**Round robot vacuum cleaner for hard floors**

**Who needs it and why**
- People in small flats who want daily dust and hair cleared without setting anything up.
- It sells beside our other small appliances and runs down the same hand-assembly line, so no unit may need programming or adjustment there.

**What it must do**
- Vacuum, sweep and lightly wipe with a damp cloth in one pass.
- Pick up dust, hair, sand to 0.5 mm and crumbs to 1 mm.
- Sweep right up to the skirting on both sides.
- Travel at 0.12 to 0.2 m/s, and find its own way out when furniture or a wall stops it.
- Start and stop with one control.

**Limits**
- Height: 75 mm at most, to go under furniture.
- Passes a 280 mm gap between chair legs, everything included.
- Mass: 500 g at most.
- Holds at least 140 ml of dirt.

**Power**
- Runs for 1 hour on a charge.
- Recharges within 4 hours from a household 5 V USB supply, through a micro-USB B lead.
- Stands still while it charges, and does not charge its battery below 0 °C or above 45 °C.

**Use and safety**
- Emptying, filter cleaning and changing worn sweeping parts: by hand, no tools, 15 N at most.
- A child's finger (5.6 mm probe) must not reach the fan, also when the dirt container is out.
- Dry rooms, level hard floors. It need not climb rugs or thresholds.

**Volume and making**
- 200,000 a year.
- We mould, press, machine, weld, print and paint in house and build our own tools. Regular suppliers cover castings, sheet metal, springs, wire parts, rubber, textiles, electronics, motors and batteries.

# The design

**What the brief comes down to**

At under 500 g the robot weighs less than 4.9 N. I estimate 420 g; adding up the pieces gives nearer 450 g. About 1.7 N rests on the driven wheels. Three cases size it: a blocked robot that must turn itself, a jammed brush, and a 1 mm crumb that must be lifted.

**Design decisions**

1. **Steer with the drive itself.** Two wheel motors with bump switches and a controller would work. But a second motor and gearbox add about 34 g to 450 g, which leaves 16 g for the controller and switches, and the controller needs programming. I use one motor. Its upright output shaft drives an axle in a carrier that is free to swivel about that shaft. Both wheels are fast on the axle, 34 mm apart, so swivelling scrubs the tyres. That takes 1.7 N × 17 mm = 29 mN·m at friction 1. Free running needs only about 7 mN·m at the shaft, so the carrier stays straight. Spinning the tyres on the spot would take 1.7 N × 14 mm × 24/14 = 41 mN·m, so a blocked carrier swings first.

2. **Arrange it front to back.** The drive sits at y 70, the brushes at y 34, the floor slot at y 0, the dust box over the blower behind it, and the cell across the rear. Two free wheels stand 135 mm behind the drive axle. The swivelling wheels stay within a 53 mm circle, in a well 60 mm across.

3. **Gear the motor 94 to 1.** A single-start worm turns 28 teeth, then 11 turn 37. At 6,100 rpm the shaft makes 65 rpm. A 24:14 bevel pair gives 111 rpm at the 28 mm wheels, or 0.16 m/s. Stalled, the motor gives 1.8 mN·m. With a greased worm at 48%, the worm wheel gets 1.8 × 28 × 0.48 = 24 mN·m. The brushes take 3; the rest × 37/11, less a tenth for losses, is 64 mN·m. Grippy tyres at friction 1.4 need 41. The 11-tooth pinion sees 24/2.75 = 9 N, about 18 MPa at the tooth root over the 3.2 mm of face in mesh (form factor 0.3), which PA6 carries.

4. **Drive the brushes by belt.** A gear chain would have to bridge 73 mm to each brush and would need a slip clutch. A 1.5 mm round silicone belt does both jobs. It is 175 mm long free and stretched about 10%. The worm wheel's shaft carries a pulley gear; an equal idler reverses the other side, so both brushes sweep inward. Pulleys of 10 and 20 mm bring 218 rpm down to 109.

5. **Keep the air fast until the dirt is in the box.** The slot is 50 × 6 mm, and a riser of nearly the same section runs up inside the dust box to z 43. An estimated 1.35 l/s through 298 mm² is 4.5 m/s. Sand of 0.5 mm falls at about 3.9 m/s, a 1 mm crumb at 4.3. The riser's rear wall runs on up close to the cover, so dirt can't slide back. Felt with about 3,300 mm² open lies in the box, over the blower's inlet.

6. **Use a flat blower motor.** A 130 can is 25 mm long. Hung under the scroll it would pass through the underside, so everything above would rise at least 9 mm, to 73.6 of the allowed 75. A 300 can is 12.3 mm long and clears the floor. The 46 mm impeller has 0.6 mm above and below. Its disc is 1.6 mm thick, because the blades dish it at speed, by an estimated 0.24 mm when warm.

7. **Guard the fan.** A ring and eight curved spokes in the scroll's inlet leave 4.4 mm at most. The grille's slots are 3.3 mm wide.

8. **Make every daily catch a ramp or a pinch.** The lid has two front tongues and one rear catch in front of a finger scoop. It tilts 10° and draws out backward. Two tabs hold the dust box down against 3 N from its foam gaskets. Each brush snaps onto a hexagonal shaft head.

9. **Hang the cloth.** Its front band sits on two hook pads. The tail trails under its own weight and takes no load off the wheels.

10. **Use one cell and two small boards.** An 18650 cell of 3.7 V and 1.2 Ah holds 4.4 Wh; at 2.6 W that is 1.7 h. It charges at 0.6 A through a micro-USB B socket, with a thermistor that blocks charging outside 0 to 45 °C. USB power cuts the motors' rail. One latching button switches the transistor that feeds both motors, and each motor has its own resettable fuse.

**Bought parts**
- Motors, protected cell, switch, connectors, belts, bristle tufts, hook pads, wheel pins and 33 screws.

**Leads**
- Forks on the tray grip the supply and motor leads; no lead crosses a moving joint.
- At the switch board the supply lead has a three-pin plug, 6.8 mm wide at the nose. A motor socket's mouth is 4.8 mm at most, so that lead can't bypass the button.
- The travel motor's plug has its pins 1.5 mm apart, the blower's 2 mm. Two plugs alike could be exchanged, which would put the fuses on the wrong motors, and the trial in assembly might not show it, as the blower's 0.5 A is barely enough to trip the smaller fuse. The blower's plug, 4.8 mm wide at the nose, can't enter the travel socket's 3.6 mm mouth.

**Making 200,000 a year**
- Shells, housings and carrier: moulded ABS, walls 1.2 to 1.4 mm, 1° draft outside and 0.6° on ribs. Tray and top shell part at the seam, z 24.
- Dust box, its cover, wheels, brush hubs and impeller: moulded PP.
- Gears: moulded, acetal against PA6 in each gear pair. Pulley grooves form between two slides.
- Shafts: cold-heading steel, knurled under pressed parts.
- Tyres: moulded rubber. Gaskets, lip, felt and cloth: die-cut.
- Windows beside several catches let the mould reach their barbs without slides.

**Assembly**
1. Set the gearbox case on the tray. Fit output shaft, bevel gear and carrier from below, then press on the output gear.
2. Add worm wheel and motor, grease the worm and gears, and screw on the cover.
3. Fit the axle with its wheels, close the carrier, and snap in the rear wheels.
4. Fit lip, inlet frame, brush shafts and pulleys.
5. Lay in the cell; the blower screws down over it.
6. Fit boards, belts and leads, and run both motors.
7. Stand the grille on the tray. Screw on top shell and bumper from below.
8. Add brushes, cloth, dust box and lid.

For service, lid, box, filter, brushes and cloth come off by hand. Screws from below open the body.

**Check against the brief**
- Height: met as drawn, 64.5 mm at the turret cap against 75. The lid, now at 56 mm, will reach about 69 mm once there is room for the dirt; to be checked.
- 280 mm gap: met, 246 mm over the bristles.
- Mass: 420 to 450 g on estimate, without the taller dust box and lid and the floor sensors; to be weighed with them.
- Speed: 0.16 m/s calculated; to be tested.
- Freeing itself: 64 mN·m against 41 needed; to be tested on real floors. A dry worm would lose this margin.
- Dust, hair and sand: to be tested. Crumbs of 1 mm: to be tested, with only 5% of air speed in hand at 3.7 V. A draining cell and a dusty felt use that up, so before release the slot and riser must narrow or the blower must gain speed. Coarser grit stays behind.
- Skirting: met, bristles reach 8 mm past the body's side.
- Dirt: missed. There is room for about 160 ml before the filter, but about half of it lies above the riser's mouth, which leaves 80 ml against 140. Before release the dust box, riser, filter and lid must rise by about 13 mm, which adds the missing 60 ml over the 47 cm² beside riser and filter, at the cost of some mass. The lid's way off has to be worked out anew: closed in front, it would have a wall 13 mm deep before the box, which the 10° tilt lifts by only about 2 mm, so it could no longer draw out backward. That the filter stays clear of the dirt is to be tested.
- Run time: met on calculation, 1.7 h against 1 h. Charging: about 3 h, to be tested.
- Still while charging, and the temperature limits: left to circuit parts that aren't drawn here; to be tested.
- Hand forces: lid about 10 N, brush 9 N, box cover 7 N, filter 4 N, all estimates, against 15 N; the dust box's tabs and the cloth's hook pads have none yet, and need one before release. To be tested.
- Finger probe: met, 4.4 mm against 5.6, also with the dust box out, as the guard is part of the scroll.
- Wiping: to be tested; the damp cloth presses with only 0.1 N.
- One control, no programming or adjustment: met as drawn; the floor sensors must need neither.

**Weak spots, all but the first accepted**
- Nothing senses a drop, so it can fall down stairs, and onto someone below. Before release it needs floor sensors that cut both motors at an edge, whichever way it is moving; they use up a little of the mass and charge in hand, and its stopping distance is still to be measured.
- The brush hubs run 2.2 mm above the floor.
- A robot left running stops only when the cell's protection cuts in.

None of the changes needed before release is in the model yet: it still has the lower dust box, riser, filter and lid, too little air speed in hand for crumbs, and no floor sensors.

design.py (build123d, millimetres) builds the pieces and their assembly, and ends with product, the parts list, where each made piece names the folder of its shop programs. Part 1 of 3:

FILE: design.py
"""Round robot sweeper: bump-and-go drive, two belt-driven side brushes, blower, dust box and mop cloth.

It travels toward +y. Pieces that stand upright keep their heights above the floor as their own z.
"""
import math
from functools import cache

from build123d import *


# Mouldings and their screws
DRAFT, RIB_DRAFT = 1, 0.6
WALL, THIN, RIB = 1.4, 1.2, 0.9  # shells, inner housings, tips of ribs
SCREW, PILOT, CLEAR, BOSS, EAR = 2.3, 1.8, 2.6, 4.6, 5.8  # thread-forming screws, their holes, bosses and lugs
RUN, GRIP, END_PLAY, LEAD_IN = 0.2, 0.06, 0.2, 0.3  # running and pressed fits on the diameter
RAMP = 50  # from the line of pull, on the catches that a hand pulls open
GATE_ROOM = 0.7  # over the end of a gear's hub that carries the gate's vestige

# Body
BODY_R, FRONT_R, DECK_R = 115, 105, 102
UNDER, SEAM, LEDGE, DECK = 7, 24, 53, 56  # heights; the ledge is the floor of the groove round the deck, and of the lid's recess
FLOOR, CEILING, PLATE = UNDER + WALL, DECK - WALL, LEDGE - WALL
TRAY_EDGE, SHELL_EDGE, DECK_EDGE = 6, 3.5, 0.7
NOTCH_X, NOTCH_REAR, NOTCH_FRONT, NOTCH_SLANT = 110, 3.9, 13.2, 25
RIM_R, BUMPER_LIP = 105.3, 52.5
SKIRT_Y, SKIRT_Z = 21, 49  # behind the bumper the top shell's wall ends higher
GRILLE_W, GRILLE_R, GRILLE_GAP = 69, 110.8, 0.15  # its ends are parallel, not radial, so that it draws
SLOTS, SLOT_W, SLOT_PITCH = 7, 3.3, 8.3
SLOT_Z, RAIL_Z, GRILLE_LAP = 27.5, 52.8, 3.5
SCOOP_R, SCOOP_Y, SCOOP_Z = 12.2, -97.5, 57.5
SCOOP_END = -95  # the scoop runs on under the lid's edge
POST_R, POST_TOP, POST_D, POST_BORE, POST_CUP = 108, 44, 8, 5.6, 1.2  # hollow posts for the shells' screws
BUMPER_ANGLES, SHELL_ANGLES, DECK_POST = (20, 90, 160), (-10, -58, -122, -170), (38, 88)
RIB_ANGLES, RIB_DEEP, RIB_TOP = (36, 54, 72, 108, 126, 144, -45, -78, -102, -138, -154), 3.2, 27
VENT, VENT_Y, VENT_PITCH = (5, 6), -103, 10  # under the cell
LABEL, LABEL_AT, LABEL_DEEP = (34, 11), (-62, -45.5), 0.2  # sunk panel for the rating, on the underside

# Oval boss, turret, button
OVAL, OVAL_Y, OVAL_TOP = (85, 64), 69.5, 58.5
OVAL_SCREWS, OVAL_SEAT = ((0, -26.5), (24, 18.5), (-24, 18.5)), 52
TURRET_D, TURRET_TOP, TURRET_FLANGE = 37, 64.5, 40
BUTTON_X, BUTTON_D, BUTTON_TOP, BUTTON_DISH, BUTTON_RING = 31, 17.7, 59.3, 0.7, 20.3
BUTTON_BORE, COLLAR_Z, BUTTON_TRAVEL = 18.6, 54, 2.5

# Lid
LID_R, LID_Y, LID_ARC, LID_CORNER, LID_GAP, LID_EDGE = 97.6, 14.2, 385, 7, 0.8, 0.3
CATCH_W, CATCH_BARB, CATCH_FLEX, KEEPER_Z, KEEPER_LEAN = 8, 1, 5, 42.4, 1.3  # one catch at the scoop
KEEPER_Y = SCOOP_END + THIN + KEEPER_LEAN
TONGUE_X, TONGUE_W, TONGUE_Y, TONGUE_TIP, TONGUE_TOP = 88, 8, 24, 27.2, CEILING - RUN  # under the deck at both front corners; the lid tilts about x
LID_TILT, LID_PLAY = 10, 0.15

# Bump-and-go drive, all under the front of the deck
DRIVE_Y, WELL_D, WELL_ROOF = 70, 60, 29
WELL_TOP = WELL_ROOF + WALL
WHEEL_D, WHEEL_W, WHEEL_X, TYRE, TREAD = 28, 11, 17, 2.4, (24, 0.9, 0.6)  # tread: grooves, their width and depth
TYRE_STRETCH, TREAD_RIB = 0.7, 1.2  # the rib runs unbroken round the tread's middle
AXLE_D, AXLE_L, AXLE_Z = 2, 44, WHEEL_D / 2
SHAFT_D, SHAFT_HEAD, SHAFT_TOP, STEM_D = 3, (5, 1.2), 44, 2.5  # the stem carries the output gear
BEVEL_M, BEVEL_TEETH, PINION_TEETH, BEVEL_FACE = 0.7, 24, 14, 0.34  # face: share of the cone's length
BEVEL_SEAT, BEVEL_BACK, BEVEL_HUB, PINION_BACK = 4, 6.5, 9, 8.9  # from the crossing of the axes
CARRIER_D, CARRIER_W, CARRIER_SCREW, CARRIER_LOW, SPIGOT_D, SPIGOT_Z = 35, 22.4, 12.4, 6.6, 7, 28.5
CARRIER_ROOF, HUB_SLEEVE = AXLE_Z + BEVEL_HUB + GATE_ROOM, SHAFT_D + 3

# Gearbox, measured from the output shaft
MODULE, BACKLASH, WORM_GAP, SHIFT = 0.5, 0.05, 0.1, 0.3
WORM_TEETH, SMALL_TEETH, OUTPUT_TEETH, PULLEY_TEETH = 28, 11, 37, 24
REDUCTION = WORM_TEETH * OUTPUT_TEETH / SMALL_TEETH
WORM_D, WORM_L, WORM_START = 5, 10, 2.4
PAIR_X = MODULE * PULLEY_TEETH / 2
PAIR_Y = -math.sqrt((MODULE * (SMALL_TEETH + OUTPUT_TEETH) / 2) ** 2 - PAIR_X**2)
MESH_ANGLE = math.degrees(math.atan2(-PAIR_Y, PAIR_X))  # from the worm wheel to the output shaft
MOTOR_X, MOTOR_Y = -15.4, PAIR_Y - (MODULE * WORM_TEETH + WORM_D) / 2 - WORM_GAP
MOTOR_D, MOTOR_FLATS, MOTOR_L, MOTOR_BOSS, MOTOR_SHAFT, MOTOR_TAB = 20.1, 15.1, 25, 6.1, 9, 6.6  # 130 can motor
MOTOR_Z = WELL_TOP + THIN + MOTOR_FLATS / 2 + 0.05
GEAR_FOOT, OUTPUT_FOOT, GEAR_FACE, GEAR_ROOF = 32.8, 33.2, 3.2, 43.4
GEAR_ROOM, GEAR_CORNER = (MOTOR_X + THIN, 10.8, -23.8, 10.6), 2  # left, right, rear, front; the corner stays clear of the worm
GEARBOX_SCREWS, MOTOR_SCREWS = ((0, 15), (15.4, -17), (-19, -4.8)), ((-38, MOTOR_Y + 14.6), (-38, MOTOR_Y - 14.6))
GEARBOX_DOWELS, DOWEL_D = ((14, 1), (-4, -27)), 1.6
THRUST_RING = 8  # under the cover; it holds the worm wheel down by its web

# Side brushes and their belts
BRUSH_X, BRUSH_Y, BRUSH_R = 74, 34, 48.5
TUFT_PAIR, TUFT_TIP, BRUSH_ANGLES = 45, 14.6, (8.5, 131.5)  # between the tufts of a pair; width; right and left brush
TUFT_ANGLES = [arm + k for arm in (0, 120, 240) for k in (0, TUFT_PAIR)]  # six tufts in three pairs
TUFT_D, TUFT_Z, TUFT_DROOP, BRISTLE = 4, 5.6, 12, 0.65
HUB_D, HUB_RIM, HUB_LOW, HUB_TOP, HEX, HEX_L, HEX_CHAMFER = 22, 3.6, 2.2, 9.4, 4, 6.5, 0.4
RECESS_D, RECESS_ROOF, TOWER_D, JOURNAL_D, JOURNAL_L = 38, 16, 8.5, 5.8, 5.5
BELT_D, BELT_Z, SMALL_PULLEY, BIG_PULLEY, PULLEY_W = 1.5, 49.2, 10, 20, 3.4
PULLEY_LOW, PULLEY_TOP, PAIR_FOOT = BELT_Z - PULLEY_W / 2, BELT_Z + PULLEY_W / 2, GEAR_ROOF + THIN + 0.5
HEAD_TOP, HEX_CORNER, HEX_SOCKET, HUB_BARB, HUB_SLOT = 13.5, 2.3, HEX + 0.1, 0.45, 2.2

# Rear wheels
REAR_X, REAR_Y, REAR_D, REAR_W, REAR_PIN, THROAT = 60, -65, 22, 9, 20, 1.75
PIN_MOUTH, PIN_SEAT = 2.6, AXLE_D + 0.1  # the pin's slot at the underside, and in the hood's walls
JAW_X, JAW_SPAN, JAW_SLIT = 8.6, 4, (1, 8)  # a pair of jaws on each side of the wheel, and the slits that free them

# Air path: floor slot, dust box, blower
INLET, INLET_R, INLET_LOW, INLET_SEAT, INLET_SCREWS = (50, 6), 1.5, 3, 13.5, ((-22, -14), (0, -14), (22, -14))
LIP_W, LIP_T, LIP_Y, LIP_LOW = 56, 1, -7.4, 0.3
FOAM, SQUEEZE, GASKET_W = 3, 0.95, 3  # soft polyether, 5 kPa: both gaskets lift the box with 3 N
FAN_Y, FAN_FLOOR, FAN_ROOF, FAN_CUP, EYE_D = -45, 27.5, 36.8, 1.7, 26
GUARD_HUB, GUARD_RING, GUARD_SPOKES = 6, 16, 8  # no opening in the eye passes 4.5, against a child's finger of 5.6
VOLUTE_R, VOLUTE_STEP, DUCT_W, DUCT_END = 27, 3, 60, 112.8
FAN_SCREWS = ((34, 11), (-39.6, 0), (19, -26.5), (-38, -35))
IMPELLER_D, BLADES, BLADE_SWEEP, FAN_GAP = 46, 9, 38, 0.6
IMPELLER_DISC = 1.6  # stiff against the blades, which dish it at speed
FAN_MOTOR_D, FAN_MOTOR_L, FAN_MOTOR_BOSS, FAN_MOTOR_SHAFT, FAN_MOTOR_SCREW, FAN_MOTOR_TAB = 24.4, 12.3, 6, 8, 8.5, 8  # 300 can motor
FAN_FACE, FAN_SEAT = FAN_FLOOR - FAN_CUP, 1
BOX_W, BOX_FRONT, BOX_REAR, BOX_CORNERS, BOX_WALL, BOX_GAP = 128, 10, -73, (6, 22), 1.1, 0.4
BOX_LOW, BOX_LEDGE, BOX_RIM = INLET_SEAT + THIN + FOAM - SQUEEZE, FAN_ROOF + THIN + FOAM - SQUEEZE, LEDGE - BOX_WALL
TUNNEL_W, TUNNEL_Y, WING_Y, RISER_TOP = 88, -11, -47, 43
FINGER_X, FINGER_Y, FINGER_W, FINGER_R, BAY_Z = 88, -27, 38, 12, 41.5  # hollows beside the box
CLIP_X, CLIP_Y, CLIP_Z, CLIP_W, CLIP_L, CLIP_BITE = 65.2, -37, 44, 7, 3.2, 0.7  # hold the cover on the box
THUMB_X, THUMB_W = 72, 16  # the cover's ears
TAB_X, TAB_Y, TAB_W, TAB_T, TAB_ROOT, TAB_BITE, TAB_FLEX, LATCH_PLAY = 67, -19.5, 10, 1.8, 25.5, 0.8, 4.5, 0.3  # hold the box in its bay
LATCH_X = TAB_X + TAB_T + LATCH_PLAY
FILTER, FILTER_R, FILTER_Y, FILTER_Z, FILTER_LAND = (85.6, 53.6), 8, -42, 44.2, 4  # the filter's pocket, and its seat
FILTER_T, FILTER_SQUEEZE, FILTER_FRAME, FILTER_BARS = 1, 0.15, 2.2, 3
FRAME_Z = FILTER_Z + FILTER_T - FILTER_SQUEEZE
HOOK_W, HOOK_BITE, SPRING_L, SPRING_GAP = 8, 0.5, 30, 1.1  # hooks on the pocket's ends, and the frame's spring bars under them
PAD, PAD_T, PAD_X, PAD_Y = 25, 2, 60, -25.5
MOP_W, MOP_T, MOP_FRONT, MOP_REAR, MOP_CORNER, TAIL_W, TAIL_REAR = 156, 1.5, -12.5, -56, 5, 96, -92  # its tail runs on between the rear wheels
CREASE_Y, CREASE_R, CREASE_ANGLE, MOP_DROP = PAD_Y - PAD / 2, 6, 30, UNDER - PAD_T - MOP_T

# Cell and boards
CELL_D, CELL_L, CELL_Y, CELL_Z, CELL_VOLTS = 18.6, 69, -93, 18, 3.7  # protected 18650
PCB, PCB_CORNER = 1.6, 1.5
PITCH, PLUG_END, PLUG_Z = 2, 8.1, 2.4  # JST PH plugs, and where their leads leave
TRAVEL_PITCH, TRAVEL_END, TRAVEL_Z = 1.5, 6.1, 1.8  # the travel motor's JST ZH plug, which can't be exchanged with the blower's
USB_X, USB_LEGS = -2.7, ((-1.46, 2.5, 0.85, 0.85), (1.24, 3.5, 1.3, 0.6))  # micro-USB B socket; x, y, length and width of its legs' holes
SWITCH_BOARD, SWITCH_BOARD_Z = (-12, 28, -12.5, 12.5), 42.4  # left, right, rear, front, from the switch
SWITCH_HOLES, SWITCH_SOCKETS = ((-8.2, -8.5), (-8.2, 8.5)), ((21.8, 8, 0, 3, PITCH), (23.3, 0, 0, 2, TRAVEL_PITCH), (21.8, -8.2, 0, 2, PITCH))  # x, y, angle, pins, pitch: supply, travel, blower
SWITCH_W, SWITCH_OUT, SWITCH_STEM, SWITCH_PINS, SWITCH_HOLE = 8, 12.5, (3, 2), (2.54, 5), 0.9
CHARGE_BOARD, CHARGE_BOARD_Z, CHARGE_R, CHARGE_ANGLE = (-27, 0, -15, 15), 16.6, 111.6, -24
CHARGE_HOLES, CHARGE_SOCKETS = ((-4.2, -11), (-4.2, 11)), ((-21.8, 8.8, 90, 2, PITCH), (-21.8, -8.8, -90, 3, PITCH))  # switch board, cell
PORT_W, PORT_Z, WIRE, TRAVEL_WIRE = 12, 14.8, 1.2, 1  # the small plug's contacts take thinner leads
CELL_ROUTE = ((72, -66, 20), (69, -78, 19), (60, -84, 19), (47, -86, 20))
SUPPLY_ROUTE = ((76, 74, 41), (84, 56, 28), (92, 28, 22), (95, 8, 21), (94, -6, 21))
TRAVEL_ROUTE = ((73, 66, 41), (69, 55, 27), (46, 43, 13), (20, 30, 11), (-20, 28, 11), (-42, 33, 15), (-56, 39, 24), (-63, 49, 34))
BLOWER_ROUTE = ((70, 57, 43), (66, 46, 34), (50, 32, 21), (40, 14, 11), (36, -10, 11), (27, -19, 11), (18, -22.5, 11), (8, -29, 11.5))
FORKS = ((SUPPLY_ROUTE, 3, WIRE), (TRAVEL_ROUTE, 3, TRAVEL_WIRE), (TRAVEL_ROUTE, 5, TRAVEL_WIRE), (BLOWER_ROUTE, 3, WIRE), (BLOWER_ROUTE, 6, WIRE))  # the points at which the tray grips them

ADD, CUT, COMMON = Mode.ADD, Mode.SUBTRACT, Mode.INTERSECT
ON_END = (Align.CENTER, Align.CENTER, Align.MIN)
ALONG_X = Location((0, 0, 0), (0, 90, 0))


def lean(high, angle=DRAFT):
    return abs(high) * math.tan(math.radians(angle))


def ramp(wide):
    """How high a catch's ramp is over that width."""
    return lean(wide, 90 - RAMP)


def polar(r, angle):
    return r * math.cos(math.radians(angle)), r * math.sin(math.radians(angle))


def both(x, *rest):
    return (x, *rest), (-x, *rest)


SHELL_POSTS = [*(polar(POST_R, a) for a in SHELL_ANGLES), *both(*DECK_POST)]
BUMPER_POSTS = [polar(POST_R, a) for a in BUMPER_ANGLES]
DRIVE_AT, FAN_AT, OVAL_AT, BUTTON_AT = Location((0, DRIVE_Y, 0)), Location((0, FAN_Y, 0)), Location((0, OVAL_Y, 0)), Location((BUTTON_X, OVAL_Y, 0))
CATCH_AT, FILTER_AT = Location((0, KEEPER_Y, 0)), Location((0, FILTER_Y, 0))
CHARGE_AT = Location((*polar(CHARGE_R, CHARGE_ANGLE), 0), (0, 0, CHARGE_ANGLE))


# Features that many pieces share


def rod(d, z0, z1, mode=ADD):
    with Locations((0, 0, min(z0, z1))):
        Cylinder(d / 2, abs(z1 - z0), align=ON_END, mode=mode)


def taper(d0, z0, d1, z1, mode=ADD):
    (z0, d0), (z1, d1) = sorted(((z0, d0), (z1, d1)))
    with Locations((0, 0, z0)):
        Cone(d0 / 2, d1 / 2, z1 - z0, align=ON_END, mode=mode)


def peg(d, root, tip, mode=ADD, angle=DRAFT):
    """A boss, or the hole of a core pin: d across at its tip, and wider by its draft at the root."""
    taper(d + 2 * lean(tip - root, angle), root, d, tip, mode)


def bore(d, mouth, end):
    """A straight hole with a lead-in at its mouth."""
    rod(d, mouth, end, CUT)
    taper(d + 2 * LEAD_IN, mouth, d, mouth + math.copysign(LEAD_IN, end - mouth), CUT)


def tapered(outline, root, tip, angle=DRAFT):
    """The outline at height root, narrowing by its draft toward tip."""
    pull = Plane((0, 0, root), z_dir=(0, 0, tip - root))
    with BuildPart() as prism:
        extrude(outline.moved(Location((0, 0, root))), abs(tip - root), dir=pull.z_dir)
        draft([f for f in prism.faces() if abs(f.normal_at().Z) < 0.5], pull, angle)
    return prism.part


def oblong(left, right, rear, front, radius=0, more=0):
    with BuildSketch() as outline:
        with Locations(((left + right) / 2, (rear + front) / 2)):
            Rectangle(right - left + 2 * more, front - rear + 2 * more)
        if radius:
            fillet(outline.vertices(), radius + more)
    return outline.sketch


def block(wide, long, root, tip, mode=ADD, radius=0, angle=RIB_DRAFT):
    """A rib, pad or pocket: wide and long at its tip, and larger by its draft at the root."""
    add(tapered(oblong(-wide / 2, wide / 2, -long / 2, long / 2, radius, lean(tip - root, angle)), root, tip, angle), mode=mode)


def slab(left, right, rear, front, z0, z1, mode=ADD):
    with Locations((left, rear, min(z0, z1))):
        Box(right - left, front - rear, abs(z1 - z0), align=Align.MIN, mode=mode)


def pilot(mouth, end):
    """The hole for a thread-forming screw: drafted, and PILOT across in the middle of the thread."""
    peg(PILOT - 2 * lean(abs(end - mouth) - 3, RIB_DRAFT), mouth, end, CUT, RIB_DRAFT)
    taper(PILOT + 2 * LEAD_IN, mouth, PILOT, mouth + math.copysign(LEAD_IN, end - mouth), CUT)


def screw_boss(root, tip, bottom):
    peg(BOSS, root, tip, angle=RIB_DRAFT)
    pilot(tip, bottom)


def tooth_outline(module, teeth, shift=0, cone=0, height=1):
    """20 degree involute teeth, the first on +x. For a bevel gear of that cone angle: its section at height from the apex."""
    cos, sin, pressure = math.cos(math.radians(cone)), math.sin(math.radians(cone)), math.radians(20)
    pitch = module * teeth / 2 / cos
    base, root, tip = pitch * math.cos(pressure), pitch - (1.25 - shift) * module, pitch + (1 + shift) * module

    def flank(r, tooth, side):
        roll = math.acos(min(base / r, 1))
        half = (module * (math.pi / 2 + 2 * shift * math.tan(pressure)) - BACKLASH * (2 if cone else 1)) / 2 / pitch
        half += math.tan(pressure) - pressure - math.tan(roll) + roll
        reach = height / (pitch * cos * cos / sin - (r - pitch) * sin) if cone else 1
        return polar(r * cos * reach, 360 * tooth / teeth + side * math.degrees(half) / cos)

    start = max(base, root)
    radii = (start, (start + tip) / 2, tip)
    with BuildSketch() as outline:
        with BuildLine():
            for k in range(teeth):
                ThreePointArc(*(flank(r, k, -1) for r in radii))
                Line(flank(tip, k, -1), flank(tip, k, 1))
                ThreePointArc(*(flank(r, k, 1) for r in radii[::-1]))
                gap = [flank(start, k, 1), flank(root, k, 1), flank(root, k + 1, -1), flank(start, k + 1, -1)]
                Polyline(gap if root < base else gap[1:3])
        make_face()
    return outline.sketch


def spur_teeth(teeth, z0, z1, shift=0, first=0):
    extrude(tooth_outline(MODULE, teeth, shift).moved(Location((0, 0, z0), (0, 0, first))), z1 - z0, dir=(0, 0, 1))


def bevel_teeth(teeth, mate, back):
    """Straight bevel teeth that run toward the origin, from their toe to the flat back."""
    cone = math.degrees(math.atan2(teeth, mate))
    toe = (1 - BEVEL_FACE) * BEVEL_M * (mate / 2 - math.sin(math.radians(cone)))
    loft([tooth_outline(BEVEL_M, teeth, 0, cone, h).moved(Location((0, 0, h))) for h in (toe, back)], ruled=True)
    rod(BEVEL_M * (teeth + 2 * math.cos(math.radians(cone))) - 0.1, 0, back + 1, COMMON)


def pulley_rim(d):
    """A rim for the round belt, d across at the cord's middle."""
    rod(d + 1.2, PULLEY_LOW, PULLEY_TOP)
    with BuildSketch(Plane.XZ) as groove:
        with Locations((d / 2 + 0.1, BELT_Z)):
            Circle(BELT_D / 2 + 0.1)
            Rectangle(2, BELT_D + 0.2, align=(Align.MIN, Align.CENTER))
    revolve(groove.sketch, Axis.Z, mode=CUT)


# The skin


@cache
def dome(end, edge, inset=0):
    """The round body from the seam up or down to the height end, with a rounded edge; or what lies inset within it."""
    tip = end - math.copysign(inset, end - SEAM)
    with BuildPart() as body:
        peg(2 * (BODY_R - inset - lean(tip - SEAM)), SEAM, tip)
        fillet(body.edges().filter_by(GeomType.CIRCLE).sort_by(Axis.Z)[-1 if end > SEAM else 0], edge - inset)
    return body.part


def notch_edge(y, more):
    """Two points of a side notch's slanted edge, moved forward by more."""
    return [(x, y + more / math.cos(math.radians(NOTCH_SLANT)) - lean(1, NOTCH_SLANT) * (x - NOTCH_X)) for x in (NOTCH_X - 12, NOTCH_X + 12)]


def behind(y, more):
    """All that lies behind that edge of both side notches."""
    inner, outer = notch_edge(y, more)
    with BuildSketch() as outline:
        Polygon((outer[0], -outer[0]), outer, inner, (-inner[0], inner[1]), (-outer[0], outer[1]), (-outer[0], -outer[0]), align=None)
    return outline.sketch


@cache
def tray_body(inset=0):
    more = inset + lean(SEAM)
    with BuildSketch() as notches:
        Polygon(*notch_edge(NOTCH_REAR, -more), *notch_edge(NOTCH_FRONT, more)[::-1], align=None)
        Circle(FRONT_R - more, mode=CUT)
    with BuildPart() as body:
        add(dome(UNDER, TRAY_EDGE, inset))
        notch = tapered(notches.sketch, 0, SEAM + 1)
        add([notch, notch.mirror(Plane.YZ)], mode=CUT)
    return body.part


@cache
def shell_body(inset=0):
    """The top shell without its deck: the rear rim, and the ledge within it."""
    with BuildPart() as body:
        add(dome(DECK, SHELL_EDGE, inset))
        add(tapered(behind(NOTCH_REAR, -inset), SEAM, DECK + 1), mode=COMMON)
        peg(2 * (RIM_R + min(inset, THIN)), DECK, LEDGE - inset, CUT)
        peg(2 * (FRONT_R - inset - lean(LEDGE - inset - SEAM)), SEAM, LEDGE - inset)
    return body.part


@cache
def bumper_body(inset=0):
    with BuildPart() as body:
        add(dome(DECK, SHELL_EDGE, inset))
        add(tapered(behind(NOTCH_FRONT, inset + lean(DECK + 1 - SEAM)), DECK + 1, SEAM - 1), mode=CUT)
    return body.part


def lid_outline(more=0):
    with BuildSketch() as outline:
        with Locations(Rotation(0, 0, 90)):
            Circle(LID_R + more)
        with Locations((0, LID_Y + LID_ARC)):
            Circle(LID_ARC - more, mode=CUT)
        fillet(outline.vertices().group_by(Axis.Y)[-1], LID_CORNER + more)
    return outline.sketch


def box_outline(more=0, fingers=False):
    """The dust box at its rim; with fingers, its bay with a hollow at each side."""
    with BuildSketch() as outline:
        add(oblong(-BOX_W / 2, BOX_W / 2, BOX_REAR, BOX_FRONT, more=more))
        fillet(outline.vertices().group_by(Axis.Y)[-1], BOX_CORNERS[0] + more)
        fillet(outline.vertices().group_by(Axis.Y)[0], BOX_CORNERS[1] + more)
        if fingers:
            add(oblong(-FINGER_X, FINGER_X, FINGER_Y - FINGER_W / 2, FINGER_Y + FINGER_W / 2, FINGER_R, more))
            fillet([v for v in outline.vertices() if abs(abs(v.X) - BOX_W / 2 - more) < 0.01 and abs(abs(v.Y - FINGER_Y) - FINGER_W / 2 - more) < 0.01], 3 - more)
    return outline.sketch


def grille_window(less=0):
    more = lean(DECK - SEAM, RIB_DRAFT) - less
    with BuildSketch() as outline:
        add(oblong(-GRILLE_W / 2, GRILLE_W / 2, -BODY_R - 5, -DECK_R + 5, more=more))
        Circle(GRILLE_R - more, mode=CUT)
    return tapered(outline.sketch, SEAM, DECK + 1, RIB_DRAFT)


def skirt_relief():
    return tapered(oblong(-BODY_R, BODY_R, SKIRT_Y, BODY_R), SEAM, SKIRT_Z, 3)


def wheel_hood(more=0):
    """The pocket of a rear wheel, grown by more."""
    with BuildPart() as hood:
        block(REAR_W + 1.2 + 2 * more, REAR_D + 2.4 + 2 * more, UNDER, REAR_D + 1.2 + more, angle=DRAFT)
        fillet(hood.edges().filter_by(Axis.X).group_by(Axis.Z)[-1], REAR_D / 2 - 1 + more)
    return hood.part


def pin_way(throat, reach):
    """The slot for a rear wheel's pin, to reach on both sides of the wheel. It narrows to throat under the pin."""
    axis = REAR_D / 2
    flank = [(PIN_MOUTH / 2, UNDER), (throat / 2, axis - AXLE_D / 2), (throat / 2, axis)]
    with BuildPart() as way:
        with BuildSketch(Plane.YZ):
            with Locations((0, axis)):
                Circle(max(AXLE_D, throat) / 2)
            Polygon(*flank, *((-y, z) for y, z in flank[::-1]), align=None)
        extrude(amount=reach, both=True)
    return way.part


def charge_port(mode=CUT):
    """Room for the grip of a micro-USB plug."""
    with Locations(CHARGE_AT), Locations((3, 0)):
        block(6, PORT_W, SEAM, PORT_Z, mode, angle=3)


def heading_at(line, k):
    a, b, c = map(Vector, line[k - 1 : k + 2])
    return ((b - a).normalized() + (c - b).normalized()).normalized()


def tray_fittings():
    """Posts, ribs and cradles on the tray's floor."""
    with BuildPart() as fittings:
        with Locations(*SHELL_POSTS, *BUMPER_POSTS):
            peg(POST_D, UNDER, POST_TOP + POST_CUP, angle=RIB_DRAFT)
        with Locations(*(Location((*polar(BODY_R - RIB_DEEP / 2 - 0.8, a), 0), (0, 0, a)) for a in (*RIB_ANGLES, *SHELL_ANGLES, *BUMPER_ANGLES))):
            block(RIB_DEEP + 1.6, RIB, UNDER, RIB_TOP)  # above the seam they centre the shell, the bumper and the grille
        with BuildPart(mode=Mode.PRIVATE) as within:
            add(dome(UNDER, TRAY_EDGE, WALL / 2))
            peg(2 * (BODY_R - WALL - 0.15 - lean(DECK - SEAM)), SEAM, DECK)
        add(within.part, mode=COMMON)
        with Locations(*both(CELL_L / 2 - 12, CELL_Y)):
            block(RIB, CELL_D + 2, FLOOR, CELL_Z - 3)
        with Locations(Location((0, CELL_Y, CELL_Z)) * ALONG_X):
            Cylinder(CELL_D / 2, CELL_L, mode=CUT)
        with Locations(*both(CELL_L / 2 + 0.3 + RIB / 2, CELL_Y)):
            block(RIB, CELL_D - 6, FLOOR, CELL_Z - 2)
        with Locations(*both((BOX_W + TUNNEL_W) / 4, TAB_Y)):
            block(RIB, 30, FLOOR, BOX_LOW - LATCH_PLAY)  # the dust box is pressed onto these to latch it
        for route, k, wire in FORKS:  # each pinches a pair of leads
            (x, y, z), way = route[k], heading_at(route, k)
            with Locations(Location((x, y, 0), (0, 0, math.degrees(math.atan2(way.Y, way.X))))), GridLocations(0, 4 * wire - 0.1, 1, 2):
                block(THIN, 2 * wire, FLOOR, z + 2.5)
        with Locations(BUTTON_AT * Location((SWITCH_SOCKETS[0][0] - 3.5, 0, 0))):
            block(RIB, 16, FLOOR, SWITCH_BOARD_Z)  # props the switch board's free end
            block(4, RIB, FLOOR, SWITCH_BOARD_Z - 4)
        with Locations(FAN_AT), Locations(*FAN_SCREWS):
            screw_boss(FLOOR, FAN_FLOOR, FLOOR)
        with Locations(CHARGE_AT):
            with Locations(*CHARGE_HOLES):
                screw_boss(FLOOR, CHARGE_BOARD_Z, FLOOR + 1)
            with Locations((CHARGE_SOCKETS[0][0], 0)):
                block(RIB, 10, FLOOR, CHARGE_BOARD_Z)
        with Locations(*INLET_SCREWS):
            screw_boss(FLOOR, INLET_SEAT, FLOOR - 0.3)
        block(INLET[0] + 4 * THIN + 0.4, INLET[1] + 4 * THIN + 0.4, FLOOR, INLET_SEAT, radius=INLET_R + 2 * THIN + 0.2)
    return fittings.part


@cache
def make_base_tray():
    """The lower shell with its wells, towers and posts."""
    with BuildPart() as tray:
        add(tray_body())
        add(tray_body(WALL), mode=CUT)
        add(tray_fittings())
        with Locations(DRIVE_AT):  # well of the swivel drive
            peg(WELL_D + 2 * WALL, UNDER, WELL_TOP)
            peg(WELL_D, UNDER, WELL_ROOF, CUT)
            bore(SPIGOT_D + 0.1, WELL_TOP, WELL_ROOF)
            with Locations(*GEARBOX_SCREWS):
                screw_boss(WELL_TOP, MOTOR_Z - WALL, WELL_TOP)
        with Locations(BUTTON_AT), Locations(*SWITCH_HOLES):
            screw_boss(WELL_TOP, SWITCH_BOARD_Z, WELL_TOP + 2)
        with Locations(*both(BRUSH_X, BRUSH_Y)):  # brush recesses and towers
            peg(RECESS_D + 2 * WALL, UNDER, RECESS_ROOF + WALL)
            peg(RECESS_D, UNDER, RECESS_ROOF, CUT)
            peg(TOWER_D, RECESS_ROOF + WALL, PULLEY_LOW - 0.1, angle=RIB_DRAFT)
            peg(JOURNAL_D + RUN - 2 * lean(PULLEY_LOW - JOURNAL_L - RECESS_ROOF - 3, RIB_DRAFT), PULLEY_LOW, RECESS_ROOF + 3, CUT, RIB_DRAFT)
            bore(SHAFT_D + RUN, RECESS_ROOF, RECESS_ROOF + 3)
        with Locations(*both(REAR_X, REAR_Y)):  # each wheel's pin bears in the hood's walls, and snaps past jaws that stand on tongues of the floor
            add(wheel_hood(WALL))
            block(REAR_PIN + 3, JAW_SPAN, FLOOR, REAR_D / 2)
            add([wheel_hood(), pin_way(PIN_SEAT, JAW_X - THIN), pin_way(THROAT, REAR_PIN / 2)], mode=CUT)
            with Locations(*both(JAW_X, 0)), GridLocations(THIN + JAW_SLIT[0], 0, 2, 1):
                block(*JAW_SLIT, REAR_D / 2, UNDER, CUT)
        with Locations(*SHELL_POSTS, *BUMPER_POSTS):
            peg(POST_BORE, UNDER, POST_TOP - WALL, CUT, RIB_DRAFT)
            rod(CLEAR, POST_TOP - WALL, POST_TOP, CUT)
            peg(BOSS + RUN, POST_TOP + POST_CUP, POST_TOP, CUT, 15)
        block(INLET[0] + 2 * THIN + 0.2, INLET[1] + 2 * THIN + 0.2, INLET_SEAT, UNDER, CUT, INLET_R + THIN + 0.1)  # floor slot
        slab(-LIP_W / 2 - 0.1, LIP_W / 2 + 0.1, LIP_Y - LIP_T / 2 - 0.1, LIP_Y + LIP_T / 2 + 0.1, UNDER, FLOOR, CUT)
        with Locations((0, VENT_Y)), GridLocations(VENT_PITCH, 0, 4, 1):
            block(*VENT, UNDER, FLOOR, CUT, 0.8)
        with Locations(LABEL_AT):
            block(*LABEL, UNDER, UNDER + LABEL_DEEP, CUT, 1, 15)
        charge_port()
    return tray.part


def catch_pocket(more=0):
    """The shaft in which the lid's catch hangs, out of a finger's reach, about its keeper's edge."""
    return tapered(oblong(-CATCH_W / 2 - 0.5, CATCH_W / 2 + 0.5, -KEEPER_LEAN, 3.4, more=more), LEDGE, KEEPER_Z)


def tongue_windows():
    """Through the wall and the floor of the lid's recess: the tongues dip into them as the lid tilts."""
    with BuildPart() as windows:
        with Locations(*both(TONGUE_X, TONGUE_Y + 0.5)):
            block(TONGUE_W + 2 * LEAD_IN, 2 * (TONGUE_TIP - TONGUE_Y) + 1, PLATE, CEILING)
    return windows.part


def scoop_bowl(more=0):
    with BuildPart() as bowl:
        with Locations((0, SCOOP_Y, SCOOP_Z)):
            Sphere(SCOOP_R + more, rotation=(0, 0, 90))
        add(tapered(oblong(-2 * SCOOP_R, 2 * SCOOP_R, -BODY_R, SCOOP_END + more), SCOOP_Z, SEAM), mode=COMMON)
    return bowl.part


def deck_hollow(more=0):
    """The underside of the deck round the lid's recess."""
    with BuildSketch(Plane.XY.offset(PLATE)) as outline:
        Circle(DECK_R - THIN + more)
        add(lid_outline(LID_GAP + THIN - more), mode=CUT)
        with Locations((0, SCOOP_Y)):
            Rectangle(2 * (SCOOP_R + THIN - more), 2 * SCOOP_R, mode=CUT)
    return outline.sketch


@cache
def make_top_shell():
    with BuildPart() as shell:
        add(shell_body())
        peg(2 * DECK_R - 0.1, LEDGE, DECK)
        fillet([e for e in shell.edges().group_by(Axis.Z)[-1].filter_by(GeomType.CIRCLE) if e.radius < RIM_R + 1], DECK_EDGE)
        add([shell_body(WALL), skirt_relief()], mode=CUT)
        extrude(deck_hollow(), CEILING - PLATE, mode=CUT)
        with BuildPart():  # the wall of the finger scoop behind the lid
            add(scoop_bowl(WALL))
            rod(2 * BODY_R, CEILING, SCOOP_Z, CUT)
            rod(2 * RIM_R + 1, LEDGE, DECK, CUT)
        with Locations(CATCH_AT):
            add(catch_pocket(THIN))
        add(tapered(lid_outline(LID_GAP), DECK, LEDGE), mode=CUT)
        fillet(shell.edges(Select.LAST).group_by(Axis.Z)[-1], LID_EDGE)
        add(scoop_bowl(), mode=CUT)
        with BuildPart(mode=Mode.PRIVATE) as shaft:  # the keeper's face leans back, to lead the catch in
            with BuildSketch(Plane.YZ):
                Polygon((0.05 - KEEPER_LEAN, LEDGE), (0, KEEPER_Z), (CATCH_W, KEEPER_Z), (CATCH_W, LEDGE), align=None)
            extrude(amount=CATCH_W, both=True)
            add(catch_pocket(), mode=COMMON)
        with Locations(CATCH_AT):
            add(shaft.part, mode=CUT)
        add([tongue_windows(), grille_window()], mode=CUT)
        # bay of the dust box, with floors in its finger hollows
        add(tapered(box_outline(BOX_GAP + THIN, True), PLATE, BAY_Z))
        add(tapered(box_outline(BOX_GAP, True), LEDGE, BAY_Z + THIN), mode=CUT)
        add(tapered(box_outline(BOX_GAP - lean(LEDGE - BAY_Z - THIN)), BAY_Z + THIN, BAY_Z), mode=CUT)
        with Locations((0, TAB_Y)):
            block(2 * LATCH_X, TAB_W + 2, BAY_Z + THIN, BAY_Z, CUT)  # the box's tabs latch under these edges
        with Locations((0, CLIP_Y)):
            block(2 * (CLIP_X + WALL + BOX_GAP), CLIP_W + 2, BAY_Z + THIN, BAY_Z, CUT)  # room for the cover's clips
        with Locations(*both(BRUSH_X, BRUSH_Y)):  # back the brush shafts while a brush is pushed on
            block(RIB, SHAFT_D, CEILING, PULLEY_TOP + LATCH_PLAY)
        with Locations(OVAL_AT):  # under the oval boss
            rod(TURRET_D - 6, CEILING, DECK, CUT)
            with Locations(*OVAL_SCREWS):
                peg(BOSS + RUN + 2 * THIN, CEILING, OVAL_SEAT - THIN)
                peg(BOSS + RUN, DECK, OVAL_SEAT, CUT, 2)
                rod(CLEAR, OVAL_SEAT - THIN, OVAL_SEAT, CUT)
        with Locations(BUTTON_AT):
            rod(BUTTON_BORE + 2 * THIN + 0.4, CEILING, DECK, CUT)
        with Locations(*SHELL_POSTS):
            screw_boss(CEILING, POST_TOP, CEILING)
    return shell.part


def bumper_room():
    with BuildPart() as room:
        add(bumper_body(WALL))
        peg(2 * (RIM_R + THIN), DECK, BUMPER_LIP, CUT)
    return room.part


@cache
def make_bumper():
    with BuildPart() as bumper:
        add(bumper_body())
        add(bumper_room(), mode=CUT)
        with Locations(*BUMPER_POSTS):
            screw_boss(CEILING, POST_TOP, CEILING)
        peg(2 * RIM_R, SEAM, DECK, CUT, RIB_DRAFT)
        fillet([e for e in bumper.edges().group_by(Axis.Z)[-1].filter_by(GeomType.CIRCLE) if e.radius < RIM_R + 1], DECK_EDGE)
    return bumper.part


@cache
def make_grille():
    post, back = GRILLE_W / 2 - 1.8, WALL + GRILLE_GAP + THIN
    with BuildPart() as hollow:  # behind the bars, between the end posts and under the top rail
        add(dome(DECK, SHELL_EDGE, WALL))
        slab(-post, post, -BODY_R, 0, SEAM, RAIL_Z, COMMON)
        peg(2 * (BODY_R - back - lean(RAIL_Z - SEAM)), SEAM, RAIL_Z)
    with BuildPart() as laps:  # flanges that the shell's wall traps
        add(dome(DECK, SHELL_EDGE, WALL + GRILLE_GAP))
        slab(-GRILLE_W / 2 - GRILLE_LAP, GRILLE_W / 2 + GRILLE_LAP, -BODY_R, 0, SEAM, DECK, COMMON)
        rod(2 * GRILLE_R + 1, SEAM, DECK, CUT)
    with BuildPart() as grille:
        add(dome(DECK, SHELL_EDGE))
        add(grille_window(GRILLE_GAP), mode=COMMON)
        add(laps.part)
        add(hollow.part, mode=CUT)
        with BuildPart(mode=CUT):  # the slots run up over the rounded edge, past the rail that ties the bars
            with GridLocations(SLOT_PITCH, 0, SLOTS, 1):
                slab(-SLOT_W / 2, SLOT_W / 2, -BODY_R - 1, -DECK_R, SLOT_Z, DECK + 1)
            rod(2 * (GRILLE_R + 1.6), RAIL_Z, RAIL_Z + THIN, CUT)
    return grille.part


@cache
def make_lid():
    """Its tongues go in first, and its rear edge is pressed down. Lifted at the scoop, it tilts on its front corners and draws out backward."""
    with BuildPart() as catch:  # it bites 0.8, and its ramp lets go at a lift of about 10 N
        with BuildSketch(Plane.YZ), Locations((RUN, KEEPER_Z)):
            high, tip = CEILING - KEEPER_Z, 0.1 - ramp(CATCH_BARB)
            Polygon((0, high), (0, 0.1), (-CATCH_BARB, tip), (-CATCH_BARB, tip - 0.5), (0, -3), (THIN, -3), (WALL, high), align=None)
        extrude(amount=CATCH_W, both=True)
        block(CATCH_W - 0.3, 6, CEILING, KEEPER_Z - 3, COMMON)
    left, right, root = TONGUE_X - TONGUE_W / 2, TONGUE_X + TONGUE_W / 2, TONGUE_Y - 3
    with BuildPart() as tongue:
        add(tapered(oblong(left, right, root, TONGUE_TIP), LEDGE, TONGUE_TOP))
        chamfer(tongue.edges().group_by(Axis.Z)[-1].sort_by(Axis.Y)[-1], 0.5)
        with BuildSketch() as shoulder:  # bears on the recess's wall, so that the lid can't slide off its catch
            add(lid_outline(LID_GAP - LID_PLAY))
            add(oblong(left - TONGUE_W / 2, TONGUE_X, root, TONGUE_TIP), mode=COMMON)
        add(tapered(shoulder.sketch, LEDGE, TONGUE_TOP))
    with BuildPart() as lid:
        add(tapered(lid_outline(), LEDGE, DECK))
        fillet(lid.edges().group_by(Axis.Z)[-1], LID_EDGE)
        add([tongue.part, tongue.part.mirror(Plane.YZ)])
        add(tapered(lid_outline(-THIN), LEDGE, CEILING), mode=CUT)
        with Locations((0, (BOX_FRONT + BOX_REAR) / 2)):  # ribs, just clear of the dust box
            with GridLocations(BOX_W / 3, 0, 4, 1):
                block(RIB, BOX_FRONT - BOX_REAR - 10, CEILING, LEDGE + LATCH_PLAY)
            block(2 * LID_R - 24, RIB, CEILING, LEDGE + LATCH_PLAY)
        with Locations(CATCH_AT):
            slab(-CATCH_W / 2 - WALL, CATCH_W / 2 + WALL, -CATCH_W, 0, LEDGE, CEILING, CUT)  # no rim before the catch
            add(catch.part)
    return lid.part


@cache
def make_oval_boss():
    roof = OVAL_TOP - THIN
    with BuildPart() as boss:
        with BuildSketch(Plane.XY.offset(DECK)):
            Ellipse(OVAL[0] / 2, OVAL[1] / 2)
        extrude(amount=OVAL_TOP - DECK)
        fillet(boss.edges().group_by(Axis.Z)[-1], 1)
        with BuildSketch(Plane.XY.offset(DECK)):
            Ellipse(OVAL[0] / 2 - THIN, OVAL[1] / 2 - THIN)
            with Locations((OVAL[0] / 2, 0)):
                Rectangle(10, 14, mode=CUT)
        extrude(amount=roof - DECK, mode=CUT)
        rod(TURRET_D + RUN, DECK, OVAL_TOP, CUT)
        with Locations((BUTTON_X, 0)):
            peg(BUTTON_BORE + 2 * THIN, roof, COLLAR_Z)  # guides the button
            peg(BUTTON_BORE, COLLAR_Z, OVAL_TOP, CUT, RIB_DRAFT)
            taper(BUTTON_RING, OVAL_TOP, BUTTON_BORE - 0.2, OVAL_TOP - 0.6, CUT)
        with Locations(*OVAL_SCREWS):
            screw_boss(roof, OVAL_SEAT, roof + 0.2)
    return boss.part


@cache
def make_turret_cap():
    with BuildPart() as cap:
        peg(TURRET_D - 2 * lean(TURRET_TOP - DECK), DECK, TURRET_TOP)
        fillet(cap.edges().group_by(Axis.Z)[-1], 0.6)
        rod(TURRET_FLANGE, DECK, OVAL_TOP - THIN)  # trapped between deck and boss
        peg(TURRET_D - 2 * lean(TURRET_TOP - DECK) - 2 * THIN, DECK, TURRET_TOP - THIN, CUT)
    return cap.part


@cache
def make_button_cap():
    foot, stem_top = COLLAR_Z - LATCH_PLAY - THIN, SWITCH_BOARD_Z + PCB + SWITCH_OUT
    dish_d = BUTTON_D - 1.7
    dish_r = (dish_d**2 / 4 + BUTTON_DISH**2) / 2 / BUTTON_DISH
    with BuildPart() as cap:
        peg(BUTTON_D, foot, BUTTON_TOP, angle=RIB_DRAFT)
        fillet(cap.edges().group_by(Axis.Z)[-1], 0.5)
        with Locations((0, 0, BUTTON_TOP - BUTTON_DISH + dish_r)):
            Sphere(dish_r, mode=CUT)
        rod(BUTTON_RING, foot, foot + THIN)  # keeps it captive
        peg(BUTTON_D - 2 * THIN, foot, BUTTON_TOP - BUTTON_DISH - THIN, CUT)
        peg(5.6, BUTTON_TOP - BUTTON_DISH - THIN, stem_top - 1.8)
        wide, long = ((size - GRIP / 2) / 2 for size in SWITCH_STEM)
        slab(-wide, wide, -long, long, foot, stem_top, CUT)  # for the stem of an 8 x 8 latching switch
    return cap.part


# Gearbox


def gear_room(more=0):
    return oblong(*GEAR_ROOM, radius=GEAR_CORNER, more=more)


def motor_room(more=0):
    return oblong(MOTOR_X - MOTOR_L - 0.1, MOTOR_X, MOTOR_Y - MOTOR_D / 2 - 0.05, MOTOR_Y + MOTOR_D / 2 + 0.05, more=more)


def motor_seats(mode=CUT):
    """For both bearing bosses of a 130 motor, and its terminals."""
    with Locations(Location((MOTOR_X, MOTOR_Y, MOTOR_Z)) * ALONG_X):
        rod(MOTOR_BOSS + 0.1, -MOTOR_L - 3, 3, mode)
    with Locations(*((MOTOR_X - MOTOR_L, MOTOR_Y + side * MOTOR_TAB, MOTOR_Z) for side in (-1, 1))):
        Box(6, 2.4, 3.2, mode=mode)


def gearbox_half(gear_end, motor_end):
    """One half of the gearbox from the motor's axis to the given inner faces, with its lugs and the motor's seats."""
    way = math.copysign(1, gear_end - MOTOR_Z)
    with BuildPart() as half:
        add(tapered(gear_room(THIN), MOTOR_Z, gear_end + way * THIN))
        add(tapered(motor_room(THIN + 0.2), MOTOR_Z, motor_end + way * THIN))
        with BuildSketch(Plane.XY.offset(MOTOR_Z)):
            for (x, y), angle in zip((*GEARBOX_SCREWS, *GEARBOX_DOWELS, *MOTOR_SCREWS), (-90, 180, -45, 180, 90, -90, 90)):
                with Locations(Location((x, y, 0), (0, 0, angle))):
                    wide = DOWEL_D + 2 * THIN if (x, y) in GEARBOX_DOWELS else EAR
                    Circle(wide / 2)
                    Rectangle(7, wide, align=(Align.MIN, Align.CENTER))
        extrude(amount=way * WALL)
        add(tapered(gear_room(), MOTOR_Z, gear_end), mode=CUT)
        add(tapered(motor_room(0.1), MOTOR_Z, motor_end, RIB_DRAFT), mode=CUT)
        motor_seats()
    return half.part


@cache
def make_gearbox_case():
    floor = WELL_TOP + THIN
    with BuildPart() as case:
        add(gearbox_half(floor, floor))
        for x, y in MOTOR_SCREWS:
            with Locations((x, y)):
                with Locations((0, math.copysign(2.4, MOTOR_Y - y))):
                    block(2, 2.6, MOTOR_Z, WELL_TOP + 1)
                peg(BOSS, MOTOR_Z, WELL_TOP)
                pilot(MOTOR_Z, floor)
        with Locations(*GEARBOX_SCREWS):
            rod(CLEAR, MOTOR_Z - WALL, MOTOR_Z, CUT)
        with Locations(*GEARBOX_DOWELS):
            peg(DOWEL_D - 0.2, MOTOR_Z, MOTOR_Z + WALL, angle=4)
        rod(SPIGOT_D, SPIGOT_Z, WELL_TOP)  # centres the gearbox on the well; the carrier bears on it
        rod(SHAFT_D + 2 * THIN + 0.4, floor, GEAR_FOOT - 0.1)
        bore(SHAFT_D + RUN, SPIGOT_Z, GEAR_FOOT)
        with Locations((-PAIR_X, PAIR_Y)):
            rod(AXLE_D + 2 * THIN + 0.2, floor, GEAR_FOOT - 0.1)
            bore(AXLE_D + RUN, GEAR_FOOT - 0.1, WELL_TOP)
    return case.part


@cache
def make_gearbox_cover():
    top = GEAR_ROOF + THIN
    with BuildPart() as cover:
        add(gearbox_half(GEAR_ROOF, 2 * MOTOR_Z - WELL_TOP - THIN))
        with Locations(*GEARBOX_SCREWS, *MOTOR_SCREWS):
            rod(CLEAR, MOTOR_Z, MOTOR_Z + WALL, CUT)
        with Locations(*GEARBOX_DOWELS):
            rod(DOWEL_D + 0.1, MOTOR_Z, MOTOR_Z + WALL, CUT)
        peg(STEM_D + 2 * THIN + 0.4, GEAR_ROOF, MOTOR_Z + GATE_ROOM)
        bore(STEM_D + RUN, MOTOR_Z + GATE_ROOM, top)
        with Locations(*both(PAIR_X, PAIR_Y)):
            rod(BOSS + 2, top, PAIR_FOOT - 0.1)
        with Locations((-PAIR_X, PAIR_Y)):
            peg(THRUST_RING, GEAR_ROOF, MOTOR_Z + END_PLAY)
            peg(THRUST_RING - 2 * THIN, MOTOR_Z + END_PLAY, GEAR_ROOF, CUT)
            bore(AXLE_D + RUN, GEAR_ROOF, PAIR_FOOT)
        with Locations((PAIR_X, PAIR_Y)):  # the idler's post
            peg(BOSS - 2 * lean(PULLEY_TOP - top, RIB_DRAFT), top, PULLEY_TOP + END_PLAY, angle=RIB_DRAFT)
            pilot(PULLEY_TOP + END_PLAY, top)
    return cover.part


@cache
def make_worm():
    """Single start, right-handed, along z from the motor's front face."""
    lead, outer, root = math.pi * MODULE, WORM_D / 2 + MODULE, WORM_D / 2 - 1.25 * MODULE
    half = [lead / 4 + BACKLASH + lean(1, 20) * (r - WORM_D / 2) for r in (root, outer + 0.1)]
    with BuildPart() as groove:
        with BuildLine():
            path = Helix(lead, lead, WORM_D / 2)
        with BuildSketch(Plane.XZ):
            Polygon((root, -half[0]), (outer + 0.1, -half[1]), (outer + 0.1, half[1]), (root, half[0]), align=None)
        sweep(path=path, is_frenet=True)
    mesh = -PAIR_X - MOTOR_X
    with BuildPart() as worm:
        rod(2 * outer, WORM_START, WORM_START + WORM_L)
        for turn in range(-5, 3):
            with Locations((0, 0, mesh + turn * lead)):
                add(groove.part, mode=CUT)
        bore(AXLE_D - GRIP, WORM_START, WORM_START + WORM_L)
    return worm.part


@cache
def make_worm_wheel():
    low = MOTOR_Z - GEAR_FACE / 2
    with BuildPart() as wheel:
        spur_teeth(SMALL_TEETH, GEAR_FOOT, low, SHIFT, MESH_ANGLE)
        spur_teeth(WORM_TEETH, low, low + GEAR_FACE)
        rod(MODULE * WORM_TEETH - 4, low + 1.6, low + GEAR_FACE, CUT)
        peg(AXLE_D + 2 * THIN, low, GEAR_ROOF - GATE_ROOM)
        bore(AXLE_D - GRIP, GEAR_ROOF - GATE_ROOM, GEAR_FOOT)
    return wheel.part

@cache
def make_output_gear():
    low = OUTPUT_FOOT
    with BuildPart() as gear:
        spur_teeth(OUTPUT_TEETH, low, low + GEAR_FACE, -SHIFT)
        rod(MODULE * OUTPUT_TEETH - 4.6, low + 1.6, low + GEAR_FACE, CUT)
        rod(STEM_D + 3, GEAR_FOOT, low)
        peg(STEM_D + 3, low, MOTOR_Z)
        bore(STEM_D - GRIP, GEAR_FOOT, MOTOR_Z)
    return gear.part


def pulley_gear_blank():
    with BuildPart() as gear:
        pulley_rim(SMALL_PULLEY)
        spur_teeth(PULLEY_TEETH, PAIR_FOOT, PULLEY_LOW)
    return gear.part


@cache
def make_pulley_gear():
    with BuildPart() as gear:
        add(pulley_gear_blank())
        peg(6.3, PULLEY_TOP, PULLEY_LOW - 0.5, CUT)
        peg(4.1, PULLEY_LOW - 0.5, PULLEY_TOP)
        bore(AXLE_D - GRIP, PAIR_FOOT, PULLEY_TOP)
    return gear.part


@cache
def make_idler_gear():
    with BuildPart() as gear:
        add(pulley_gear_blank())
        bore(BOSS + RUN, PAIR_FOOT, PULLEY_TOP)
    return gear.part


def steel_shaft(d, z0, z1):
    with BuildPart() as shaft:
        rod(d, z0, z1)
        chamfer(shaft.edges().filter_by(GeomType.CIRCLE), LEAD_IN)
    return shaft.part


@cache
def make_worm_wheel_shaft():
    """Knurled under the worm wheel and the pulley gear."""
    return steel_shaft(AXLE_D, WELL_TOP + END_PLAY, PULLEY_TOP)


@cache
def make_output_shaft():
    """Knurled under the bevel gear and the output gear. The one stops on its head and the other on its shoulder, which sets the carrier's end play."""
    seat = AXLE_Z + BEVEL_SEAT
    with BuildPart() as shaft:
        add(steel_shaft(STEM_D, seat, SHAFT_TOP))
        rod(SHAFT_D, seat, GEAR_FOOT)
        taper(SHAFT_D, GEAR_FOOT, STEM_D, GEAR_FOOT + (SHAFT_D - STEM_D) / 2)
        rod(SHAFT_HEAD[0], seat - SHAFT_HEAD[1], seat)
        chamfer(shaft.edges().group_by(Axis.Z)[0], LEAD_IN)
    return shaft.part


# Swivel carrier and wheels


@cache
def make_bevel_gear():
    with BuildPart() as gear:
        bevel_teeth(BEVEL_TEETH, PINION_TEETH, BEVEL_BACK)
        toe = BEVEL_M * BEVEL_TEETH * (1 - BEVEL_FACE)
        taper(toe + 1, BEVEL_SEAT - 1.5, toe - 0.6, BEVEL_SEAT, CUT)
        rod(HUB_SLEEVE, BEVEL_BACK, BEVEL_HUB)
        bore(SHAFT_D - GRIP, BEVEL_SEAT, BEVEL_HUB)
    return gear.part


@cache
def make_axle_pinion():
    end = CARRIER_W / 2 - THIN - GATE_ROOM  # the wheels' hubs take the axle's thrust
    with BuildPart() as pinion:
        bevel_teeth(PINION_TEETH, BEVEL_TEETH, PINION_BACK)
        peg(AXLE_D + 2, PINION_BACK, 0)
        rod(AXLE_D + 2.4, PINION_BACK, end)
        bore(AXLE_D - GRIP, end, 0)
    return pinion.part


@cache
def make_axle():
    """Knurled under the pinion and both wheels."""
    return steel_shaft(AXLE_D, -AXLE_L / 2, AXLE_L / 2)


def carrier_outline(more=0):
    with BuildSketch() as outline:
        Circle(CARRIER_D / 2 + more)
        Rectangle(CARRIER_W + 2 * more, 2 * CARRIER_D, mode=COMMON)
        fillet(outline.vertices(), 3 + more)
    return outline.sketch


def carrier_half(end):
    """A cup from the axle to the inner face at end, with its half of both axle bearings."""
    way = math.copysign(1, end - AXLE_Z)
    with BuildPart() as half:
        with Locations(Location((0, 0, AXLE_Z)) * ALONG_X):
            Cylinder(AXLE_D / 2 + 1.5, 2 * (WHEEL_X - WHEEL_W / 2 - END_PLAY))
        split(bisect_by=Plane((0, 0, AXLE_Z), z_dir=(0, 0, way)))
        add(tapered(carrier_outline(), AXLE_Z, end + way * THIN))
        add(tapered(carrier_outline(-THIN), AXLE_Z, end), mode=CUT)
        with Locations(Location((0, 0, AXLE_Z)) * ALONG_X):
            Cylinder((AXLE_D + RUN) / 2, AXLE_L, mode=CUT)
    return half.part


@cache
def make_carrier():
    with BuildPart() as carrier:
        add(carrier_half(CARRIER_ROOF))
        peg(SPIGOT_D - 0.4, CARRIER_ROOF, SPIGOT_Z - 0.1)
        peg(HUB_SLEEVE + RUN + 2 * THIN, CARRIER_ROOF, AXLE_Z + BEVEL_BACK + END_PLAY)  # a second bearing, on the bevel gear's hub; its end takes that gear's thrust
        bore(HUB_SLEEVE + RUN, AXLE_Z + BEVEL_BACK + END_PLAY, CARRIER_ROOF)
        bore(SHAFT_D + RUN, CARRIER_ROOF, SPIGOT_Z)
        with GridLocations(0, 2 * CARRIER_SCREW, 1, 2):
            screw_boss(CARRIER_ROOF, AXLE_Z - 1, CARRIER_ROOF - 1)
    return carrier.part


@cache
def make_carrier_cover():
    with BuildPart() as cover:
        add(carrier_half(CARRIER_LOW + THIN))
        with GridLocations(0, 2 * CARRIER_SCREW, 1, 2):  # sunk screw seats, whose cups centre on the carrier's bosses
            peg(POST_BORE + 2 * THIN + 0.4, CARRIER_LOW, AXLE_Z)
            peg(POST_BORE, CARRIER_LOW, AXLE_Z - 1 - THIN, CUT)
            rod(CLEAR, CARRIER_LOW, AXLE_Z, CUT)
            peg(BOSS + 0.1, AXLE_Z, AXLE_Z - 1, CUT, 15)
    return cover.part


def crowned(d, wide, mode=ADD):
    for side in (-1, 1):
        peg(d - 2 * lean(wide / 2, 2), 0, side * wide / 2, mode, 2)


def wheel_hub(d, wide, hole):
    with BuildPart() as hub:
        crowned(d - 2 * TYRE, wide - 0.6)
        for side in (-1, 1):
            peg(d - 2 * TYRE - 2 * THIN - 0.6, side * wide / 2, side * THIN / 2, CUT)
            peg(AXLE_D + 2 * WALL, 0, side * wide / 2)
        bore(hole, wide / 2, 0)
        bore(hole, -wide / 2, 0)
    return hub.part


def tyre(d, wide):
    """Stretched onto its crowned hub."""
    grooves, groove_w, groove_deep = TREAD
    with BuildPart() as ring:
        rod(d, -wide / 2 + 0.3, wide / 2 - 0.3)
        fillet(ring.edges().filter_by(GeomType.CIRCLE), 1.4)
        with PolarLocations(d / 2, grooves, start_angle=180 / grooves), Locations(*((0, 0, side * (wide + TREAD_RIB) / 2) for side in (-1, 1))):
            Box(2 * groove_deep, groove_w, wide, mode=CUT)
        crowned(d - 2 * TYRE - TYRE_STRETCH, wide - 0.6, CUT)
    return ring.part


@cache
def make_drive_wheel():
    return wheel_hub(WHEEL_D, WHEEL_W, AXLE_D - GRIP)


@cache
def make_drive_tyre():
    return tyre(WHEEL_D, WHEEL_W)


@cache
def make_rear_wheel():
    return wheel_hub(REAR_D, REAR_W, AXLE_D + RUN)


@cache
def make_rear_tyre():
    return tyre(REAR_D, REAR_W)


# Side brushes


def hexagon(across, z0, z1, mode=ADD):
    with BuildSketch(Plane.XY.offset(z0)) as outline:
        RegularPolygon(across / 2, 6, major_radius=False)
    extrude(outline.sketch, z1 - z0, mode=mode)


@cache
def make_brush_shaft():
    """Knurled under the pulley; the brush snaps onto its hexagon head."""
    with BuildPart() as shaft:
        rod(2 * HEX_CORNER, HEAD_TOP - HEX_L, HEAD_TOP)
        chamfer(shaft.edges().group_by(Axis.Z)[0], HEX_CHAMFER)
        hexagon(HEX, HEAD_TOP - HEX_L, HEAD_TOP, COMMON)
        add(steel_shaft(SHAFT_D, HEAD_TOP - 1, PULLEY_TOP))
    return shaft.part


@cache
def make_brush_pulley():
    """Its long hub is the shaft's upper journal in the tower."""
    with BuildPart() as pulley:
        pulley_rim(BIG_PULLEY)
        peg(BIG_PULLEY - BELT_D - 2 * THIN, PULLEY_TOP, PULLEY_LOW + THIN, CUT)
        peg(JOURNAL_D, PULLEY_LOW, PULLEY_TOP)
        with PolarLocations(0, 2, angular_range=180):
            block(BIG_PULLEY - BELT_D - 1.5, RIB, PULLEY_LOW + 0.5, PULLEY_TOP - 0.4)
        peg(JOURNAL_D, PULLEY_LOW, PULLEY_LOW - JOURNAL_L, angle=RIB_DRAFT)
        bore(SHAFT_D - GRIP, PULLEY_LOW - JOURNAL_L, PULLEY_TOP)
    return pulley.part


TUFT_SEATS = [Rotation(0, 0, a) * Location((HUB_D / 2, 0, TUFT_Z), (0, TUFT_DROOP, 0)) for a in TUFT_ANGLES]


@cache
def brush_block():
    """The hub as moulded, before the tufts' holes are drilled."""
    with BuildPart() as hub:
        peg(HUB_D - 2 * lean(TUFT_Z - HUB_LOW), HUB_TOP, HUB_LOW)
        fillet(hub.edges().group_by(Axis.Z)[0], 0.8)
        taper(HUB_D - 2 * HUB_RIM, HUB_LOW, HUB_D - 2 * HUB_RIM - 3, HUB_LOW + 0.4, CUT)
        peg(HUB_D - 2 * HUB_RIM, HUB_TOP, HUB_LOW + 1.6, CUT)
        peg(HEX + 3.2, HUB_LOW + 1, HUB_TOP)
        peg(2 * HEX_CORNER + 0.3, HUB_LOW, HEAD_TOP - HEX_L - THIN, CUT)
        slab(-HUB_SLOT / 2, HUB_SLOT / 2, -HEX_SOCKET / 2, HEX_SOCKET / 2, HUB_LOW + 1, HUB_TOP, CUT)  # the shaft's head stands on the ledges beside this slot
        hexagon(HEX_SOCKET, HEAD_TOP - HEX_L, HUB_TOP, CUT)
        with BuildPart(mode=Mode.PRIVATE) as finger:  # two of them hook over the shaft's head, and let go at a pull of 9 N
            with BuildSketch(Plane.YZ), Locations((HEX_SOCKET / 2, HEAD_TOP)):
                root = HUB_TOP - HEAD_TOP
                Polygon((0, root), (1.1, root), (1, 1.6), (0.1, 1.6), (-HUB_BARB, HUB_BARB + 0.5), (-HUB_BARB, HUB_BARB), (0, 0), align=None)
            extrude(amount=HEX, both=True)
            block(HUB_SLOT - 0.1, 2 * HEX, HUB_TOP, HEAD_TOP + 1.6, COMMON)
        with PolarLocations(0, 2):
            add(finger.part)
    return hub.part


@cache
def make_brush_hub():
    with BuildPart() as hub:
        add(brush_block())
        with Locations(*(seat * ALONG_X for seat in TUFT_SEATS)):
            rod(TUFT_D, -HUB_RIM - 1.2, 1, CUT)
    return hub.part
